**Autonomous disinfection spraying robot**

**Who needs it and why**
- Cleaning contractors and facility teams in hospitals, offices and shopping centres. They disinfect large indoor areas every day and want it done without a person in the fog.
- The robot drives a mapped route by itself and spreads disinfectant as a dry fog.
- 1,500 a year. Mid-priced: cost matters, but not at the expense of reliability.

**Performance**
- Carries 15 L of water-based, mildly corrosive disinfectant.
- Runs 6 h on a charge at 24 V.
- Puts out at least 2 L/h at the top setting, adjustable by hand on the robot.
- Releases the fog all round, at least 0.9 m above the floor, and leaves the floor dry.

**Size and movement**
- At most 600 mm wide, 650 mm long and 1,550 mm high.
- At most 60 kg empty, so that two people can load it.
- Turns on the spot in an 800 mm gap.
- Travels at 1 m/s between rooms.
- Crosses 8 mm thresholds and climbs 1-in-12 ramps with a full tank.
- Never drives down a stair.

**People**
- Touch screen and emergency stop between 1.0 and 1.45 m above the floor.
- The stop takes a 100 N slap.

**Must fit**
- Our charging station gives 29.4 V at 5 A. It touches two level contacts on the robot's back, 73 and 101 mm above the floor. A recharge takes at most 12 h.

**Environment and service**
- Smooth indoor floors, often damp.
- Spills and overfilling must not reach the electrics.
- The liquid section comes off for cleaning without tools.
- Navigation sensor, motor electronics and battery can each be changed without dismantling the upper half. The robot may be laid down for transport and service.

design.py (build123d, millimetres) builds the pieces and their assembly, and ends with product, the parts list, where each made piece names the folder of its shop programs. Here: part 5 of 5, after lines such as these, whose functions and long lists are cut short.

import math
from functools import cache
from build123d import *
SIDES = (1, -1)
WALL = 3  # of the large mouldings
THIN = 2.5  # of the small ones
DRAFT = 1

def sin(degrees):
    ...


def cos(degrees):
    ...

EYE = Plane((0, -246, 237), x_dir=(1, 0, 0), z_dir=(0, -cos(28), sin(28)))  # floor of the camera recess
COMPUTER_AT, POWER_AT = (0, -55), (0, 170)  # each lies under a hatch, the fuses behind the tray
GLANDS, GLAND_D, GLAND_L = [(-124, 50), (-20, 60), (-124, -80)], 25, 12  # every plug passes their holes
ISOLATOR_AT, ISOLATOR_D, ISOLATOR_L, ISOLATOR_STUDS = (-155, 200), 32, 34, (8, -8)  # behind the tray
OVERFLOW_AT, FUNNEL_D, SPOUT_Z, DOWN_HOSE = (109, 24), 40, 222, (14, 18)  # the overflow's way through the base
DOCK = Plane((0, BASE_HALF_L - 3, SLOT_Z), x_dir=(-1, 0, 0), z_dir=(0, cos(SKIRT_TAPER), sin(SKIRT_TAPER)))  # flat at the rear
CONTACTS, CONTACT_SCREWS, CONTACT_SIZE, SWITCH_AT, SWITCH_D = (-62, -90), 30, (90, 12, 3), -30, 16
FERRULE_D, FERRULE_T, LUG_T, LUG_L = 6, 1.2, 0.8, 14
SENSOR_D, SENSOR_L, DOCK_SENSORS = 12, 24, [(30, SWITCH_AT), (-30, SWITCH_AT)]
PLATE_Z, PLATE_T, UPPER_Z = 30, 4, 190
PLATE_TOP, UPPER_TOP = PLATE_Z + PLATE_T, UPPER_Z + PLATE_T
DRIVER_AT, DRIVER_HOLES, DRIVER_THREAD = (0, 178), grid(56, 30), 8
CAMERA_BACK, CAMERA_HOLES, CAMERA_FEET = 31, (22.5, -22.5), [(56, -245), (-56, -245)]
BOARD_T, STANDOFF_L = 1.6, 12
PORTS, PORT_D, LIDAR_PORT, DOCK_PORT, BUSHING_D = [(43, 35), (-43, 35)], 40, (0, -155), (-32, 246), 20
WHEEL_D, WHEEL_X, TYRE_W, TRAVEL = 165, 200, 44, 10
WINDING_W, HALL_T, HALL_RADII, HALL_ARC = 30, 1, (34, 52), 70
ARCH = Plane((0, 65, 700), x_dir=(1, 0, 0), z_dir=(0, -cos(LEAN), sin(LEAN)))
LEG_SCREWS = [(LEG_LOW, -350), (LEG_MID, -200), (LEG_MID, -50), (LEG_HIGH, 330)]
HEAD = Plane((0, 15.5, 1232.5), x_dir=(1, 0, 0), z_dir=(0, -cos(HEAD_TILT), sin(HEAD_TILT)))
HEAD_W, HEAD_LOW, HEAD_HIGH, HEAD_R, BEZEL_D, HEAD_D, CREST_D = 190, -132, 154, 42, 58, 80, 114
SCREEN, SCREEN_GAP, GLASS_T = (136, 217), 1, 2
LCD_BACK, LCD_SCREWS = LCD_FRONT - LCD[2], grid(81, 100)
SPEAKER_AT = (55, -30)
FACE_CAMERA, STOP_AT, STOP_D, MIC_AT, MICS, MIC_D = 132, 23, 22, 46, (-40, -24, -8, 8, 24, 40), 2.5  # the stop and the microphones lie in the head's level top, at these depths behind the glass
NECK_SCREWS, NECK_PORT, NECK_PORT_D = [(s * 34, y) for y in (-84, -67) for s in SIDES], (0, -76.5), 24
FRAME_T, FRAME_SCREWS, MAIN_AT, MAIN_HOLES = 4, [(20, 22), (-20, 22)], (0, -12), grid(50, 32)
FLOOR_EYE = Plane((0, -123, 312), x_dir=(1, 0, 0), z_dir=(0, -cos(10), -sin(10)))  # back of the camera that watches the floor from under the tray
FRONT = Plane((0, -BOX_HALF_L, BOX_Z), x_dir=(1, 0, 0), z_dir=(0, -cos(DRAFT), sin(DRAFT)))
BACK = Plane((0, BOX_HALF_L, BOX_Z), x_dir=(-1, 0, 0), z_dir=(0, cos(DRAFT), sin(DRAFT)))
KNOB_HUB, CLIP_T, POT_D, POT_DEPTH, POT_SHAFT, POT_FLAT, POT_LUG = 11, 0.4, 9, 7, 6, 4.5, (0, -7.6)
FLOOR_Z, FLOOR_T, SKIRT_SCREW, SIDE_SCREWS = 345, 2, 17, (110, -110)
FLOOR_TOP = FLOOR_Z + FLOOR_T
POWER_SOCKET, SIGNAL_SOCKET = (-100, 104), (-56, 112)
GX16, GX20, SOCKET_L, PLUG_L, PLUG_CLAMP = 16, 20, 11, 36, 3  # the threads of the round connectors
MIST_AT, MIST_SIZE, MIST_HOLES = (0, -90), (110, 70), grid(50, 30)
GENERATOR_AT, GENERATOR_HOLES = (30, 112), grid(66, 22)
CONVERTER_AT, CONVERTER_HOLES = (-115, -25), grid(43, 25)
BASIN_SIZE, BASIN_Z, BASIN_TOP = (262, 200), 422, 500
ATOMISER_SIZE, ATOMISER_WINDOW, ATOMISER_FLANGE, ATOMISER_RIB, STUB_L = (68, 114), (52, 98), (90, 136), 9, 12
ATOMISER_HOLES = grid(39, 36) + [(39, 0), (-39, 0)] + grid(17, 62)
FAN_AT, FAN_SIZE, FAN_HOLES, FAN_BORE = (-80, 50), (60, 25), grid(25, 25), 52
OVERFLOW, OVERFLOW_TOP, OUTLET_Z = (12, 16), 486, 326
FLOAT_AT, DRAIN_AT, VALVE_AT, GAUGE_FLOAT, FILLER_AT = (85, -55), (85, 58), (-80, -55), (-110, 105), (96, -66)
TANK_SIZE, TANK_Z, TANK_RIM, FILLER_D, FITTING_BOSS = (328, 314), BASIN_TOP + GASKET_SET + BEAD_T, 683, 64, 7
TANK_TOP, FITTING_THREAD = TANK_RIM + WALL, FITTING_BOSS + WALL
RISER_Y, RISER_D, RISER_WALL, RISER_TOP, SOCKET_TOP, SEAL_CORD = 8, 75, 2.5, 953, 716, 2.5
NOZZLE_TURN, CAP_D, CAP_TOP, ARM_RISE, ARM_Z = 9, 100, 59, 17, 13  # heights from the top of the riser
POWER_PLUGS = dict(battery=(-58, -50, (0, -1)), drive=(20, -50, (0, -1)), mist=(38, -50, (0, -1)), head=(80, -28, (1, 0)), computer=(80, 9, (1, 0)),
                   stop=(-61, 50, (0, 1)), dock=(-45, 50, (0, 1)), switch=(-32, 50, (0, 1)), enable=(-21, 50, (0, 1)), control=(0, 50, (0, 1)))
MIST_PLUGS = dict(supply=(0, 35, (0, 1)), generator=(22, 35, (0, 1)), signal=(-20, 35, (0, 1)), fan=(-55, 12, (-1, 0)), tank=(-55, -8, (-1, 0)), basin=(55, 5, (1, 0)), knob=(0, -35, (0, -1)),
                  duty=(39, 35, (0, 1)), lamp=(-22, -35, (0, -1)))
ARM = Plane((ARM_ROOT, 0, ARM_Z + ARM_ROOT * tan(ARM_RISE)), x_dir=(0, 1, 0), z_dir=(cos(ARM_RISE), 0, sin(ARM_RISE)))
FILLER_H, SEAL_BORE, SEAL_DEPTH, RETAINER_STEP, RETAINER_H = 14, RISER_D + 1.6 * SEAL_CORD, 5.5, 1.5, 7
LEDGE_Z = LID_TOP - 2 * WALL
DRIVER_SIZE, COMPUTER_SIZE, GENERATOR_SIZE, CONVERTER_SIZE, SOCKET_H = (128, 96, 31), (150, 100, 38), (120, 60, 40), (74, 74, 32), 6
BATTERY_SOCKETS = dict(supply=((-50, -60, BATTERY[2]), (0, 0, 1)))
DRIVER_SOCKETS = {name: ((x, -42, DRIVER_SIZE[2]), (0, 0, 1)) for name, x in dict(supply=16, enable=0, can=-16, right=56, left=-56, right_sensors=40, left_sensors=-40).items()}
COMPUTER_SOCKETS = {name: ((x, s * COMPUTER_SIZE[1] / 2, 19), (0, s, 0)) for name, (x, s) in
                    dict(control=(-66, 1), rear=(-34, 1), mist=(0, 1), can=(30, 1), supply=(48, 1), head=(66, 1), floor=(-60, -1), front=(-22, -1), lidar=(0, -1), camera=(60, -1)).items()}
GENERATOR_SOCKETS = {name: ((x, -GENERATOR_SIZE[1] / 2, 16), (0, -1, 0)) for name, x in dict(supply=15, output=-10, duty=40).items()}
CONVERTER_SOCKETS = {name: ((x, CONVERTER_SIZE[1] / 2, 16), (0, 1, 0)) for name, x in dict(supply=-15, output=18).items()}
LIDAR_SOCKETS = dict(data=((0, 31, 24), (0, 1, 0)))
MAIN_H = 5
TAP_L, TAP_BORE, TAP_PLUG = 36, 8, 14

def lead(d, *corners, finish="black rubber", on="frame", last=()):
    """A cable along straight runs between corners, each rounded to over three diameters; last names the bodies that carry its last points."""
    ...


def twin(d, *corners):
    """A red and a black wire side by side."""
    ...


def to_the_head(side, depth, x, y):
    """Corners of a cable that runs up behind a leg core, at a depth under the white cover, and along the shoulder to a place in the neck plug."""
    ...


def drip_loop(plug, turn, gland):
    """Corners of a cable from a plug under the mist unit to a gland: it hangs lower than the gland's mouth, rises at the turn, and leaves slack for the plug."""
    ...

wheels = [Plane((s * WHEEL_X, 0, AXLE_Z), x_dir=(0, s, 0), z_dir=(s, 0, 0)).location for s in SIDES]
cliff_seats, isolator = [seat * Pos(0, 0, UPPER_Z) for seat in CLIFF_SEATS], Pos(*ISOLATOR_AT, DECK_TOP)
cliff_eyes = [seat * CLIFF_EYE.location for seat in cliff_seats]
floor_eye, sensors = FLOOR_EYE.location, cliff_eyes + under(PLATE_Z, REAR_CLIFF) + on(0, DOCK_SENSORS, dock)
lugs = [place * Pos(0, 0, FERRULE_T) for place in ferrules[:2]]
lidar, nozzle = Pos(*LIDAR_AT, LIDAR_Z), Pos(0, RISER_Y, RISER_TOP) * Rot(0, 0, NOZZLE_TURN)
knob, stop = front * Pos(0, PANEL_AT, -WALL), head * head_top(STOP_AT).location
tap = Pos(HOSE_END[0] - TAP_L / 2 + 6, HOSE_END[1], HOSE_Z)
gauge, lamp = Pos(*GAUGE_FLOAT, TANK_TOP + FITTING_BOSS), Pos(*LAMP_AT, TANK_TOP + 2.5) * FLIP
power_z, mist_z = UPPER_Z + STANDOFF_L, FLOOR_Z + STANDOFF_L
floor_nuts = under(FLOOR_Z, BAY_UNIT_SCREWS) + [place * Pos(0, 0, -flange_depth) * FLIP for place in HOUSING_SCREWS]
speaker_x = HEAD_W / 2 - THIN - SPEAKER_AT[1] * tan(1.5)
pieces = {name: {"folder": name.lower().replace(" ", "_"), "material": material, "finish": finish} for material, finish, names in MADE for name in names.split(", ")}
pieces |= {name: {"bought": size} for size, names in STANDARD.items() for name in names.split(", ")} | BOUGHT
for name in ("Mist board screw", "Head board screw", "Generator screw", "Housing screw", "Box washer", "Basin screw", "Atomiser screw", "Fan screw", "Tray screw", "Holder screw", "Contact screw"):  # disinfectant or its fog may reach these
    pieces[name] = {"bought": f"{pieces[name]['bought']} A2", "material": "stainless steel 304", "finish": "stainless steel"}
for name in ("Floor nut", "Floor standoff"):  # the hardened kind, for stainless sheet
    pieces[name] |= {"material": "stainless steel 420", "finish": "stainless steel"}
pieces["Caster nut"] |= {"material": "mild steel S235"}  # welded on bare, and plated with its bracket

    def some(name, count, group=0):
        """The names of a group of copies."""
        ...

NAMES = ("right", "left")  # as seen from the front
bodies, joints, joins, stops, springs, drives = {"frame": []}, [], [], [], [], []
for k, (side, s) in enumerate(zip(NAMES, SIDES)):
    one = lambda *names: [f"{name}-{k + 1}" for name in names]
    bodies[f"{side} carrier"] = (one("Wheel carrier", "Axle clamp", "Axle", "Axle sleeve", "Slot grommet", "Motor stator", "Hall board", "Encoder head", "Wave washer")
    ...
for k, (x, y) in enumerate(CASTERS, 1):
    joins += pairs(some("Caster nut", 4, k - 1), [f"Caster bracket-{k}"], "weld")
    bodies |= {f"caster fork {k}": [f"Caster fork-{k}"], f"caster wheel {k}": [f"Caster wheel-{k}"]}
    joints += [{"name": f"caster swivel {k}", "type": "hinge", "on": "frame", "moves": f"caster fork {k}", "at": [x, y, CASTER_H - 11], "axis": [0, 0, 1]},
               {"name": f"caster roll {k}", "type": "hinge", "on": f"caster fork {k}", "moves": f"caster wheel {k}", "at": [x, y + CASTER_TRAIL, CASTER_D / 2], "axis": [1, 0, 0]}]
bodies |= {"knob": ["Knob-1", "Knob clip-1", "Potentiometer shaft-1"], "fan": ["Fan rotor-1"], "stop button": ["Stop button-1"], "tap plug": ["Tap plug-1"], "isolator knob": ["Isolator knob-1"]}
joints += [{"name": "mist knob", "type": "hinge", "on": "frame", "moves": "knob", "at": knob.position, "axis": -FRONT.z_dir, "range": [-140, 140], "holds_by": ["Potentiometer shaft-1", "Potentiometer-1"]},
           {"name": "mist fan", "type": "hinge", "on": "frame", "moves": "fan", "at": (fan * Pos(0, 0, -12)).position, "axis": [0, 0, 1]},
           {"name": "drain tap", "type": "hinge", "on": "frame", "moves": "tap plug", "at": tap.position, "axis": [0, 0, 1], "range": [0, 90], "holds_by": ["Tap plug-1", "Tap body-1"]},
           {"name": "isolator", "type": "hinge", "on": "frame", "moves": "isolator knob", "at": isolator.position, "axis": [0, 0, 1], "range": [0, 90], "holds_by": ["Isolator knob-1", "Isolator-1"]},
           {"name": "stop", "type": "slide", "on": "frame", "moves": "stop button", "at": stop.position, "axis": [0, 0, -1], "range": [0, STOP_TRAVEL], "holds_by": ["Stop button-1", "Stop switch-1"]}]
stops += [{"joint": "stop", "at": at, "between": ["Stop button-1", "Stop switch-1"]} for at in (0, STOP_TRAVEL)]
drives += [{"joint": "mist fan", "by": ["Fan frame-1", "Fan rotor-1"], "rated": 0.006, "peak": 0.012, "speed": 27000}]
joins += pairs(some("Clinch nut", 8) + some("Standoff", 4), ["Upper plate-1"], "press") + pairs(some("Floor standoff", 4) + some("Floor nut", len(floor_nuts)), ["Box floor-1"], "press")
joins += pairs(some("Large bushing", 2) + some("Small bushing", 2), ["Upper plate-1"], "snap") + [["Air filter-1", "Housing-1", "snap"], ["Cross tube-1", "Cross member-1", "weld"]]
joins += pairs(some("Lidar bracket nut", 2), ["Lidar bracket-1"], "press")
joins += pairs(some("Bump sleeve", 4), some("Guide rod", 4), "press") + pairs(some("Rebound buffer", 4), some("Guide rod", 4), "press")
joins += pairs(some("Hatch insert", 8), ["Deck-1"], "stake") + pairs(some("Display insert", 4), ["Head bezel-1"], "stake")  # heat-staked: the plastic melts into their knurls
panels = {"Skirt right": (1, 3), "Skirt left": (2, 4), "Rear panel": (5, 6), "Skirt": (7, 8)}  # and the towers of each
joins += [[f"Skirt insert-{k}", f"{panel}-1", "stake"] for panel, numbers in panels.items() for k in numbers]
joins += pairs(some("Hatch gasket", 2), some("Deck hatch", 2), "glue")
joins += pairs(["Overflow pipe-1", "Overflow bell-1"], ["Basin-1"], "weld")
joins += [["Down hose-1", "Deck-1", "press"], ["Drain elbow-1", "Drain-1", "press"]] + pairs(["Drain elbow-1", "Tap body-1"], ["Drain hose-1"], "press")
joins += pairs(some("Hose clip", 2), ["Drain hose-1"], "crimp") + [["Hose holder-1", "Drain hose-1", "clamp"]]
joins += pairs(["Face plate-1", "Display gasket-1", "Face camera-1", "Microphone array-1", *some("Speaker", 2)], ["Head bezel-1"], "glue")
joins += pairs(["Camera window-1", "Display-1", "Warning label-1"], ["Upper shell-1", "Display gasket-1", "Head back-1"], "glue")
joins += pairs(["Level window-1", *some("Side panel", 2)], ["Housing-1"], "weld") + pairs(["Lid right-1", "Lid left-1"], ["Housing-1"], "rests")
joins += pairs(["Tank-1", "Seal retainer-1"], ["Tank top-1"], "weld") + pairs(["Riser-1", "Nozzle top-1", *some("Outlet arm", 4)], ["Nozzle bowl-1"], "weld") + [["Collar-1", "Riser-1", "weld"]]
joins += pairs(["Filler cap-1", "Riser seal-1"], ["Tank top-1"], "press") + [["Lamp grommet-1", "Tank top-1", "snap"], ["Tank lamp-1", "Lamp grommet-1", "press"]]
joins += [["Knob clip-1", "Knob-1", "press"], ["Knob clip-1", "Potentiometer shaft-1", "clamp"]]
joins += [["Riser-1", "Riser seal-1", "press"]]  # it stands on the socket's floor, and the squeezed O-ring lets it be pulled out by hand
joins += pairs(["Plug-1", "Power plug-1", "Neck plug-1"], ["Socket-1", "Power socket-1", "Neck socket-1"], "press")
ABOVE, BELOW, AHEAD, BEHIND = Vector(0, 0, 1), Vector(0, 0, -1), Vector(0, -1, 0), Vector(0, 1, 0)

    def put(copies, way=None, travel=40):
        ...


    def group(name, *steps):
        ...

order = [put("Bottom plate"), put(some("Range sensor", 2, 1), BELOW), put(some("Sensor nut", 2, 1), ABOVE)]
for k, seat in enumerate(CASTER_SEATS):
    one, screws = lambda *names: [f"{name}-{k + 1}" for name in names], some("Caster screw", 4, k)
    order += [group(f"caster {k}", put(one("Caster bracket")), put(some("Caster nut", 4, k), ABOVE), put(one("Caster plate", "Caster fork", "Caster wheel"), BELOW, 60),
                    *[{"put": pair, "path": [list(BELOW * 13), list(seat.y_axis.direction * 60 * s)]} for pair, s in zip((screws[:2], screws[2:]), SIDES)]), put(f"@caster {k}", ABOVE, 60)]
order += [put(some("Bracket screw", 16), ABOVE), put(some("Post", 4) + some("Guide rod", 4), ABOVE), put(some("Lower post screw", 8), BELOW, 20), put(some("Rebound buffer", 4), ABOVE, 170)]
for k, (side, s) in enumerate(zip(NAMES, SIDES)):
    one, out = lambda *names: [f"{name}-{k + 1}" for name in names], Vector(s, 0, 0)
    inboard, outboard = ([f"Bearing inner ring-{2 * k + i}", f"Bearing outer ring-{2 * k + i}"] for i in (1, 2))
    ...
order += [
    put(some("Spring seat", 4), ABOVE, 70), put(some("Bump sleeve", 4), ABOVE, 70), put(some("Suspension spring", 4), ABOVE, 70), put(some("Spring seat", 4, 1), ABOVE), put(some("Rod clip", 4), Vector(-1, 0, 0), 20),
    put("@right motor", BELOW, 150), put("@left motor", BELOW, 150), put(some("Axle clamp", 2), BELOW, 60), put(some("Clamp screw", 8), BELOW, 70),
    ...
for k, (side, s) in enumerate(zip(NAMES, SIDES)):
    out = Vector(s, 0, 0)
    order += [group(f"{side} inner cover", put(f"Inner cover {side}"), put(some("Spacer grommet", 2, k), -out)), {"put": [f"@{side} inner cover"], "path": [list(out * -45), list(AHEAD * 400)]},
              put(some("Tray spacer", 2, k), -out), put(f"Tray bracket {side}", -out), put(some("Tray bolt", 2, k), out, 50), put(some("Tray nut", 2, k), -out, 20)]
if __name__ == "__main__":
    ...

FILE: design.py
    order += [
        group("face", put("Head bezel"), put("Face plate", HEAD.z_dir), put("Display gasket", -HEAD.z_dir, 70), put(["Display-1", "Face camera-1", *some("Display insert", 4)], -HEAD.z_dir, 70),
              put(some("Display strap", 2), -HEAD.z_dir, 70), put(some("Display screw", 4), -HEAD.z_dir, 70),
              *[{"put": [f"Speaker-{k + 1}"], "path": [[-20 * s, 0, 0], list(-HEAD.z_dir * 60)]} for k, s in enumerate(SIDES)], put("Microphone array", BEHIND, 60),
              put(["Stop switch-1", "Stop button-1"], ABOVE, 50), {"put": ["Stop nut-1"], "path": [list(BELOW * 40), list(-HEAD.z_dir * 60)]}),
        group("head", put("Head back"), put("Head frame", HEAD.z_dir, 70), put(some("Frame screw", 2), -HEAD.z_dir), put("Neck socket", -HEAD.z_dir), put("Large socket nut-2", HEAD.z_dir),
              put("Head board", HEAD.z_dir, 70), put(some("Head board screw", 4), HEAD.z_dir),
              put("Warning label", -HEAD.z_dir), put("@face", HEAD.z_dir, 60), put(some("Head screw", 4), -HEAD.z_dir, 110)),
        put("Shoulder front", ARCH.z_dir), put("Cradle", HEAD.z_dir, 140), put("@head", HEAD.z_dir, 60), put(some("Neck screw", 4) + ["Neck plug-1"], -HEAD.z_dir, 20),
        put("Shoulder rear", -ARCH.z_dir, 100), put(some("Shoulder screw", 4), -ARCH.z_dir, 90),
        *[step for k, (side, s) in enumerate(zip(NAMES, SIDES)) for step in (put(f"Outer cover {side}", Vector(s, 0, 0), 130), put(some("Leg screw", len(LEG_SCREWS), k), Vector(-s, 0, 0)))],
        # Driver and lidar slide in between the plates, and the skirt's panels follow; all are screwed on from below, and come out of the finished robot the same way
        put("Motor driver", BEHIND, 170), put(some("Driver screw", 4), BELOW),
        group("lidar", put("Lidar bracket"), put(some("Lidar bracket nut", 2), ABOVE), put("Lidar", ABOVE), put(some("Lidar screw", 4), BELOW, 12)), put("@lidar", AHEAD, 120), put(some("Lidar bracket screw", 2), BELOW),
        *[group(panel.lower(), put(panel), put([f"Skirt insert-{k}" for k in numbers], BELOW)) for panel, numbers in panels.items()],
        group("dock", put("@rear panel"), put(some("Contact ferrule", 4), -DOCK.z_dir, 12), put(some("Charging contact", 2), DOCK.z_dir), put(some("Cable lug", 2) + some("Contact washer", 2), -DOCK.z_dir, 12),
              put(some("Contact screw", 4), -DOCK.z_dir, 12), put(["Power switch-1", *some("Range sensor", 2, 2)], DOCK.z_dir), put(["Switch nut-1", *some("Sensor nut", 2, 2)], -DOCK.z_dir, 26)),
        *[put(f"@skirt {side}", Vector(s, 0, 0), 170) for side, s in zip(NAMES, SIDES)], put("@dock", BEHIND, 70), put("@skirt", AHEAD, 120), put(some("Skirt screw", 8), BELOW),
        *[step for k in (1, 2) for step in (group(f"hatch {k}", put(f"Deck hatch-{k}"), put(f"Hatch gasket-{k}", BELOW)), put(f"@hatch {k}", ABOVE))], put(some("Hatch screw", 8), ABOVE),
        group("floor camera", put("Floor camera bracket"), put("Depth camera-2", FLOOR_EYE.z_dir), put(some("Camera screw", 2, 1), -FLOOR_EYE.z_dir, 12)),
        group("tray", put("Tray"), put("@floor camera", BELOW), put(some("Tray screw", 2, 2), ABOVE), put(some("Bracket nut", 2, 2), BELOW, 12), put("Hose holder", BELOW), put("Holder screw", ABOVE)),
        put("@tray", ABOVE, 60), put(some("Tray screw", 4), ABOVE), put(some("Bracket nut", 4), BELOW, 12),
        group("basin", put("Basin"), put("Overflow pipe", BELOW, 70), put("Overflow bell", ABOVE, 90), put("Atomiser gasket", BELOW), put("Atomiser", BELOW),
              put(some("Atomiser screw", len(ATOMISER_HOLES)), BELOW), put(["Fan frame-1", "Fan rotor-1"], BELOW), put(some("Fan screw", 4), BELOW),
              put(["Basin float-1", "Drain-1"], ABOVE, 180), put(["Float nut-1", "Drain nut-1"], BELOW, 100), put("Basin gasket", ABOVE)),
        group("tank", put("Tank"), put("Tank top", ABOVE), put(["Filler cap-1", "Riser seal-1", "Lamp grommet-1"], ABOVE), put("Seal retainer", ABOVE), put("Feed valve", BELOW), put(["Tank float-1", "Tank lamp-1"], ABOVE, 190)),
        group("knob", put("Knob"), put("Knob clip", -FRONT.z_dir)),
        group("housing", put("Housing"), *[put(f"Side panel-{k + 1}", Vector(-s, 0, 0)) for k, s in enumerate(SIDES)], put("Level window", AHEAD), put("Air filter", BACK.z_dir),
              put("Knob panel", FRONT.z_dir), put(["Potentiometer-1", "Potentiometer shaft-1"], -FRONT.z_dir), put("Potentiometer nut", FRONT.z_dir), put("@knob", FRONT.z_dir)),
        group("mist unit", put("Box floor"), *[put(f"Floor nut-{k}", place.z_axis.direction, 10) for k, place in enumerate(floor_nuts, 1)],
              put(some("Floor standoff", 4), BELOW), put(["Socket-1", "Power socket-1"], BELOW), put(["Socket nut-1", "Large socket nut-1"], ABOVE), put("Mist board", ABOVE), put(some("Mist board screw", 4), ABOVE),
              put(["Ultrasonic generator-1", "Mist converter-1"], ABOVE), put(some("Generator screw", 8), ABOVE), put(some("Box foot", 4), BELOW), put("@basin", ABOVE, 80), put(some("Basin screw", 4), ABOVE, 170), put("@tank", ABOVE, 90),
              put("@housing", ABOVE, 380), *[put(some("Housing screw", 2, k), Vector(s * cos(DRAFT), 0, sin(DRAFT))) for k, s in enumerate(SIDES)]),
        {"put": ["@mist unit"], "path": [list(ABOVE * 60), list(AHEAD * 420)]}, put(some("Box washer", 2), BELOW, 20), put(some("Box screw", 2), BELOW, 20),
        {"put": ["Plug-1", "Power plug-1"], "path": [list(BELOW * 20), list(BEHIND * 400)]},
        group("drain", put("Drain hose"), put("Hose clip-1", AHEAD, 14), put("Hose clip-2", Vector(-1, 0, 0), 14), put("Drain elbow", AHEAD), put(["Tap body-1", "Tap plug-1"], Vector(-1, 0, 0))),
        {"put": ["@drain"], "path": [list(BELOW * 24), list(BEHIND * 260)]},
        group("nozzle", put("Nozzle bowl"), put("Nozzle top", ABOVE), *[put(f"Outlet arm-{k + 1}", ARM.z_dir.rotate(Axis.Z, NOZZLE_TURN + 90 * k)) for k in range(4)], put("Riser", BELOW), put("Collar", BELOW, 70)),
        {"put": ["@nozzle"], "turn": {"at": [0, RISER_Y, TANK_TOP], "axis": [0, 0, 1], "angle": 45 - NOZZLE_TURN}, "path": [list(ABOVE * (SOCKET_TOP + RETAINER_H - TANK_TOP + 2)), list(AHEAD * 400)]},
        *[{"put": [f"Lid {side}-1"], "path": [list(ABOVE * 12), [60 * s, 0, 0], list(AHEAD * 450)]} for side, s in zip(NAMES, SIDES)],
    ]

    # ------------------------------------------------------------ wiring

    def ends(place, sockets):
        """Where the leads of a unit's sockets begin."""
        return {name: (place * Pos(Vector(at) + Vector(way) * SOCKET_H)).position for name, (at, way) in sockets.items()}

    def edge_plugs(at, z, plugs):
        return {name: Vector(at[0] + x, at[1] + y, z + BOARD_T + 3) - Vector(way) * 2 for name, (x, y, way) in plugs.items()}

    def at_z(point, z):
        return Vector(point.X, point.Y, z)

    def in_head(*points):
        return [HEAD.from_local_coords(point) for point in points]

    battery, driver, computer = ends(Pos(0, 0, PLATE_Z), BATTERY_SOCKETS), ends(Pos(*DRIVER_AT, PLATE_TOP), DRIVER_SOCKETS), ends(Pos(*COMPUTER_AT, UPPER_TOP), COMPUTER_SOCKETS)
    generator, scanner = ends(Pos(*GENERATOR_AT, FLOOR_TOP), GENERATOR_SOCKETS), ends(lidar, LIDAR_SOCKETS)["data"]
    converter, tails = ends(Pos(*CONVERTER_AT, FLOOR_TOP), CONVERTER_SOCKETS), [(place * Pos(0, 0, -SENSOR_L)).position for place in sensors]
    barrels, lamp_leads, gauge_top = [(place * Pos(-LUG_L, 0, 2.2)).position for place in lugs], (lamp * Pos(0, 0, -4)).position, (gauge * Pos(0, 0, 5)).position
    power, mist = edge_plugs(POWER_AT, power_z, POWER_PLUGS), edge_plugs(MIST_AT, mist_z, MIST_PLUGS)
    pz, cz, mz, socket_z, neck_z = power["drive"].Z, computer["can"].Z, mist["fan"].Z, FLOOR_Z + SOCKET_L, THIN - HEAD_D + SOCKET_L
    low_row, high_row, row_z = MAIN_AT[1] - 33, MAIN_AT[1] + 33, THIN - HEAD_D + FRAME_T + MAIN_H + 9
    RED, BLUE, SIGNAL = "red rubber", "blue rubber", "grey rubber"

    studs = [(isolator * Pos(x, 0, -ISOLATOR_L)).position for x in ISOLATOR_STUDS]
    port_x, port_y = DOCK_PORT

    def from_battery(s):
        """Corners of the battery's plus (-1) or minus (1) wire, up to the upper plate."""
        start = battery["supply"] + Vector(2.2 * s, 0, 0)
        return [start, *[(x + 2.2 * s, y, 156 - 2.2 * s) for x, y in ((-50, start.Y), (30, start.Y), (30, -25), (-50, -25), (-50, 40))]]

    def to_dock_port(plug, x, y, z):
        """Corners of a cable from a socket at the power board's rear edge, down through its place in the port, and forward under the plate."""
        return [plug, plug + BEHIND * 8, (port_x + x, port_y + y, pz), (port_x + x, port_y + y, z)]

    # Rails
    #   24 V battery, 25.9 V 50 Ah behind its protection board: 6 h at 182 W; 2 x 4 mm2, with a loop that lets the battery down. Its plus runs through the isolator on the deck, and on to the 30 A blade fuse.
    #     All three fuses stand behind the tray, under the rear hatch. It is charged at 5 A from the dock contacts through a diode; lug, ferrule and contact are screwed metal to metal
    #   24 V switched, 4 A fuse: by the power switch; it feeds both 12 V converters, with 2.4 A at most from an empty battery
    #   24 V drive, 12 A, 30 A peak: through relays K1 and K2 in series, each coil behind its own contact of the stop button; a resistor and a resettable fuse across K2 precharge; 2 x 4 mm2 to the motor driver
    #   24 V mist, 7 A, 10 A fuse: from the drive rail; 2 x 1 mm2 through the deck to the mist unit's two-pin GX20 socket, and there to the converter, which holds 24 V from a full to an empty battery
    #   12 V base, 3 A: a step-down converter on the power board; 1.9 A for the computer, lidar, depth cameras, range sensors and relay coils. Their 5 V comes from the computer
    #   12 V head, 3 A: a second converter; 1.5 A for the head board, display, speakers, face camera and microphones. Their 5 V comes from the head board
    # Loads
    #   hub motors: one channel of the motor driver each, 15 A peak; three 1.5 mm2 thin-wall phase wires and one sensor cable (Hall board and encoder) through the hollow axle
    #   motor driver: CAN from the computer, enable from the stop button; the wheels have no brake: the driver holds them, and shorts their phases when enable or supply drops
    #   lidar, both depth cameras, four cliff sensors and two docking sensors: the computer, one cable each. The rear cliff sensors guard the docking, at 0.1 m/s
    #   relays: the computer's control cable arms them, after every stop anew, and reads both coils and the voltage behind each relay, so that a welded contact is found
    #   stop button: both contacts to the power board's stop input, through the neck plug and down the left leg
    #   display, face camera, microphones, speakers: the head board, which gets 12 V and data up the right leg and through the neck plug
    #   atomiser: the ultrasonic generator, whose plus the mist board switches on while the computer enables it through the five-pin GX16 socket and the basin's float is up; the knob's timer sets its duty input
    #   fan: the mist board; tank level sensor and tank lamp: through the mist board to the computer
    cables = [
        lead(4, *from_battery(-1), (-52.2, 40, 234), (studs[1].X, 92, 234), (studs[1].X, 150, 206), at_z(studs[1], 206), studs[1], finish=RED),
        lead(4, studs[0], at_z(studs[0], 206), (studs[0].X, 164, 206), (-108, 128, pz + 7), (-108, 94, pz + 7), (power["battery"].X - 3.6, 94, pz + 7), power["battery"] + Vector(-3.6, -10, 0), power["battery"] + Vector(-3.6, 0, 0), finish=RED),
        lead(4, *from_battery(1), (-47.8, 40, pz), power["battery"] + Vector(3.6, -20, 0), power["battery"] + Vector(3.6, 0, 0)),
        *twin(4, power["drive"], power["drive"] + AHEAD * 14, (46, 42, pz), (46, 42, 160), at_z(driver["supply"], 160), driver["supply"]),
        lead(3, computer["can"], (computer["can"].X, 33, cz), (computer["can"].X, 33, 170), at_z(driver["can"], 170), driver["can"], finish=SIGNAL),
        lead(3, *to_dock_port(power["enable"], 4.6, -2.6, 170), at_z(driver["enable"], 170), driver["enable"], finish=SIGNAL),
        # The rear panel's leads lie in loops, so that it comes off with them
        *[lead(3, *to_dock_port(power["dock"] + Vector(2.5 * s, 0, 0), -4, -2.5 * s, 175 + 2 * s), (-44 + 2 * s, 170, 175 + 2 * s), (-44 + 2 * s, 170, 120 + 2 * s), (2 * s - 4, 226 + 4 * s, barrel.Z), (2 * s - 4, barrel.Y, barrel.Z), barrel, finish=finish)
          for s, barrel, finish in zip(SIDES, barrels, (RED, BLUE))],
        lead(4, *to_dock_port(power["switch"], 1.5, 3.5, 176), (-2, 246, 176), (4, 203, 176), DOCK.from_local_coords((0, SWITCH_AT, -70)), DOCK.from_local_coords((0, SWITCH_AT, -26))),
        lead(4, power["computer"], (100, power["computer"].Y, pz), (100, 150, cz + 2), (100, 104, cz + 2), (computer["supply"].X, 62, cz + 2), computer["supply"] + BEHIND * 16, computer["supply"]),
        lead(3, power["control"], power["control"] + BEHIND * 18, (-16, power["control"].Y + 18, cz + 4), (-92, power["control"].Y + 14, cz + 4), (-92, 76, cz + 7), computer["control"] + BEHIND * 20, computer["control"], finish=SIGNAL),
        lead(4, computer["lidar"], (*LIDAR_PORT, cz), (*LIDAR_PORT, scanner.Z), scanner, finish=SIGNAL),
        lead(4, computer["camera"], (computer["camera"].X, -170, cz), (82, -205, cz), EYE.from_local_coords((76, 0, -CAMERA_BACK + 10)), EYE.from_local_coords((45, 0, -CAMERA_BACK + 10)), finish=SIGNAL),
        lead(4, FLOOR_EYE.from_local_coords((-45, 0, 10)), FLOOR_EYE.from_local_coords((GLANDS[2][0], 0, 10)), (*GLANDS[2], 310), (*GLANDS[2], cz), (-100, -132, cz), (computer["floor"].X, -132, cz), computer["floor"]),
        *[lead(2.4, tail, tail - place.z_axis.direction * 12, (computer["front"].X + 22 * s, -140, cz + 8), computer["front"] + Vector(2 * s, -12, 0), computer["front"] + Vector(2 * s, 0, 0), finish=SIGNAL)
          for s, tail, place in zip(SIDES, tails, cliff_eyes)],
        *[lead(2.4, tail, corner, (x, 150, 152), (x, 120, 178), (x, 27, 178), (x, 27, cz), (x, computer["rear"].Y, cz), finish=SIGNAL)
          for tail, corner, x in zip(tails[2:], [at_z(t, 112) for t in tails[2:4]] + [t + AHEAD * 36 for t in tails[4:]], (-30, -38, -35.3, -32.7))],
        lead(6, *drip_loop(POWER_SOCKET, -143, GLANDS[0]), (*GLANDS[0], 218), (-80, 82, 228), (power["mist"].X, 82, 222), power["mist"] + AHEAD * 10, power["mist"]),
        lead(4, *drip_loop(SIGNAL_SOCKET, GLANDS[1][0], GLANDS[1]), (*GLANDS[1], cz), computer["mist"] + BEHIND * 20, computer["mist"]),
        lead(4, power["head"], (112, power["head"].Y, pz), (112, 64, cz), *to_the_head(1, 10, 2, 1.2)),
        lead(4, computer["head"], (computer["head"].X, 50, cz), (150, 46, cz), *to_the_head(1, 17, 0, -2.3), finish=BLUE),
        lead(4, power["stop"], power["stop"] + BEHIND * 16, (-100, power["stop"].Y + 16, pz), (-100, 76, pz - 3), (-150, 66, pz), *to_the_head(-1, 14, -2, 1.2)),
        lead(4, *in_head((4, NECK_PORT[1], neck_z), (4, NECK_PORT[1], -44), (12, low_row, -44), (12, low_row, row_z))),
        lead(4, *in_head((0, NECK_PORT[1], neck_z), (0, NECK_PORT[1], -44), (0, low_row, -44), (0, low_row, row_z)), finish=BLUE),
        lead(4, *in_head((-4, NECK_PORT[1], neck_z), (-4, NECK_PORT[1], -36)), *[(stop * Pos(0, 0, -depth)).position for depth in (60, 36)]),
        lead(1, *in_head((14, high_row, row_z), (14, high_row, LCD_BACK)), finish="#c98a2b plastic"),
        lead(2, *in_head((23, high_row, row_z), (23, high_row, -26), (13, FACE_CAMERA, -26), (13, FACE_CAMERA, -GLASS_T - THIN - 6))),
        lead(2, *in_head((-20, high_row, row_z), (-20, high_row, -47), (-20, HEAD_HIGH + 6.8, -47))),
        *[wire for s in SIDES for wire in twin(1.4, *in_head((31 * s, high_row, row_z), (31 * s, high_row, SPEAKER_AT[1]), (55 * s, *SPEAKER_AT), ((speaker_x - 12) * s, *SPEAKER_AT)))],
        lead(4, (*POWER_SOCKET, socket_z), (*POWER_SOCKET, 372), converter["supply"] + BEHIND * 27, converter["supply"], finish=RED),
        lead(4, converter["output"], converter["output"] + BEHIND * 16, (-50, converter["output"].Y + 16, mz), mist["supply"] + BEHIND * 16, mist["supply"], finish=RED),
        lead(3, (*SIGNAL_SOCKET, socket_z), (*SIGNAL_SOCKET, 371), (mist["signal"].X, -12, 371), mist["signal"] + BEHIND * 14, mist["signal"], finish=SIGNAL),
        lead(4, mist["generator"], mist["generator"] + BEHIND * 20, (generator["supply"].X, 0, generator["supply"].Z), generator["supply"], finish=RED),
        lead(2.5, mist["duty"], mist["duty"] + BEHIND * 14, (generator["duty"].X, 0, generator["duty"].Z), generator["duty"], finish=SIGNAL),
        lead(5, generator["output"], (generator["output"].X, 30, generator["output"].Z), (generator["output"].X, 30, BASIN_Z - STUB_L - 8)),
        *twin(1.4, mist["fan"], (-64, mist["fan"].Y, mz), (-64, -20, 390), (-64, FAN_AT[1] - FAN_SIZE[0] / 2, 390)),
        *twin(1.4, mist["basin"], (70, mist["basin"].Y, mz), (*FLOAT_AT, 385), (*FLOAT_AT, BASIN_Z + WALL - 14)),
        *twin(1.4, mist["tank"], (-167, mist["tank"].Y, mz), (-167, GAUGE_FLOAT[1], 385), (-167, GAUGE_FLOAT[1], LEDGE_Z - 2.5), at_z(gauge_top, LEDGE_Z - 2.5), gauge_top),
        *twin(1.4, mist["lamp"], (mist["lamp"].X, -146, mz), (-165, -146, mz), (-165, -146, TANK_TOP + 13), at_z(lamp_leads, TANK_TOP + 13), lamp_leads),
        # The knob's lead leaves downward and lies in a loop of 550, so that the housing can be lifted clear of the tank while it is plugged in
        lead(2.5, (knob * Pos(0, -9, -POT_DEPTH / 2)).position, (0, -162, 385), (115, -150, 385), (115, -100, 385), (-90, -100, 385), (-90, -140, 378), mist["knob"] + AHEAD * 17, mist["knob"]),
    ]
    for wheel, side, s in zip(wheels, NAMES, SIDES):
        # Three phases and the sensor cable: size, socket, place in the axle's bore, and where each turns up to the stator's terminal
        for d, name, x, y, z, finish in [(2.2, side, 2.25 * k, 0.9, -5, f"{colour} rubber") for k, colour in enumerate(("yellow", "green", "blue"), -1)] + [(3, f"{side}_sensors", 0, -1.9, -2.2, SIGNAL)]:
            start, lane, high = driver[name] + Vector(0, x, 0), s * (94 + 2 * y + x), 102 - 3 * y
            inside = [(wheel * Pos(*point)).position for point in ((x, y, s * lane - WHEEL_X), (x, y, z), (x, 16, z))]
            cables += [lead(d, start, at_z(start, high), (lane, start.Y, high), *inside, finish=finish, last=[f"{side} carrier"] * 4)]
        # From the terminal to the Hall board and to the encoder head
        for corners in ([(0, 22, -3), (0, 28, -3), (0, 28, -14), (0, 33, -16.6), (0, HALL_RADII[0] + 3, -16.6)], [(7, 19, -3), (22, 14, -3), (22, -20, -3), (6, -25, -3)]):
            cables += [lead(1, *[(wheel * Pos(*point)).position for point in corners], finish=SIGNAL, on=f"{side} carrier")]

    product = {
        "name": "Autonomous disinfection spraying robot",
        "yearly": 1500,
        "pieces": pieces, "bodies": bodies, "joins": joins, "joints": joints, "stops": stops, "springs": springs, "drives": drives, "cables": cables, "order": order,
        "rolls": {"along": [0, -1, 0], "wheels": [[f"{side} wheel", f"Tyre-{k}"] for k, side in enumerate(NAMES, 1)] + [[f"caster roll {k}", f"Caster wheel-{k}"] for k in range(1, 5)]},
        "tools": [{"on": "Tank-1", "at": [0, 0, (TANK_Z + TANK_RIM) / 2], "payload_kg": 15}],
        "carries": [{"on": ["Tank-1"], "newtons": 150}],
        "show": [{"move": {"mist knob": 140}, "seconds": 1}, {"move": {"roll": 600, "mist fan": 2880}, "seconds": 2.5, "steady": True},
                 {"move": {"mist knob": -60, "mist fan": 3600, **{f"caster swivel {k}": 180 for k in range(1, 5)}}, "seconds": 0.8},
                 {"move": {"roll": 0, "mist fan": 6480}, "seconds": 2.5, "steady": True}],
        "spec": {"size": [502, 558, 1402], "grams": 47500, "volts": 24, "run_hours": 6,
                 "loads": [{"on": "Stop switch-1", "newtons": 100, "way": BELOW}],  # a slap on the stop button
                 "flows": [{"of": "air", "bar": 0.001, "bore": 20, "in": [*FAN_AT, BASIN_Z], "out": (nozzle * ARM.location * Pos(0, 0, 110)).position},
                           {"of": "water", "bar": 0.02, "bore": 6, "in": [*VALVE_AT, TANK_Z + 10], "out": [*VALVE_AT, TANK_Z - 48]},
                           {"of": "water", "bar": 0.001, "bore": 8, "in": [*OVERFLOW_AT, OVERFLOW_TOP - 4], "out": [*OVERFLOW_AT, PLATE_Z]},
                           {"of": "water", "bar": 0.03, "bore": 6, "in": [*DRAIN_AT, BASIN_Z + WALL + 1], "out": (tap * Pos(-TAP_L / 2 - 5, 0)).position, "open": {"drain tap": 90}, "shut": {"drain tap": 0}}]},
    }
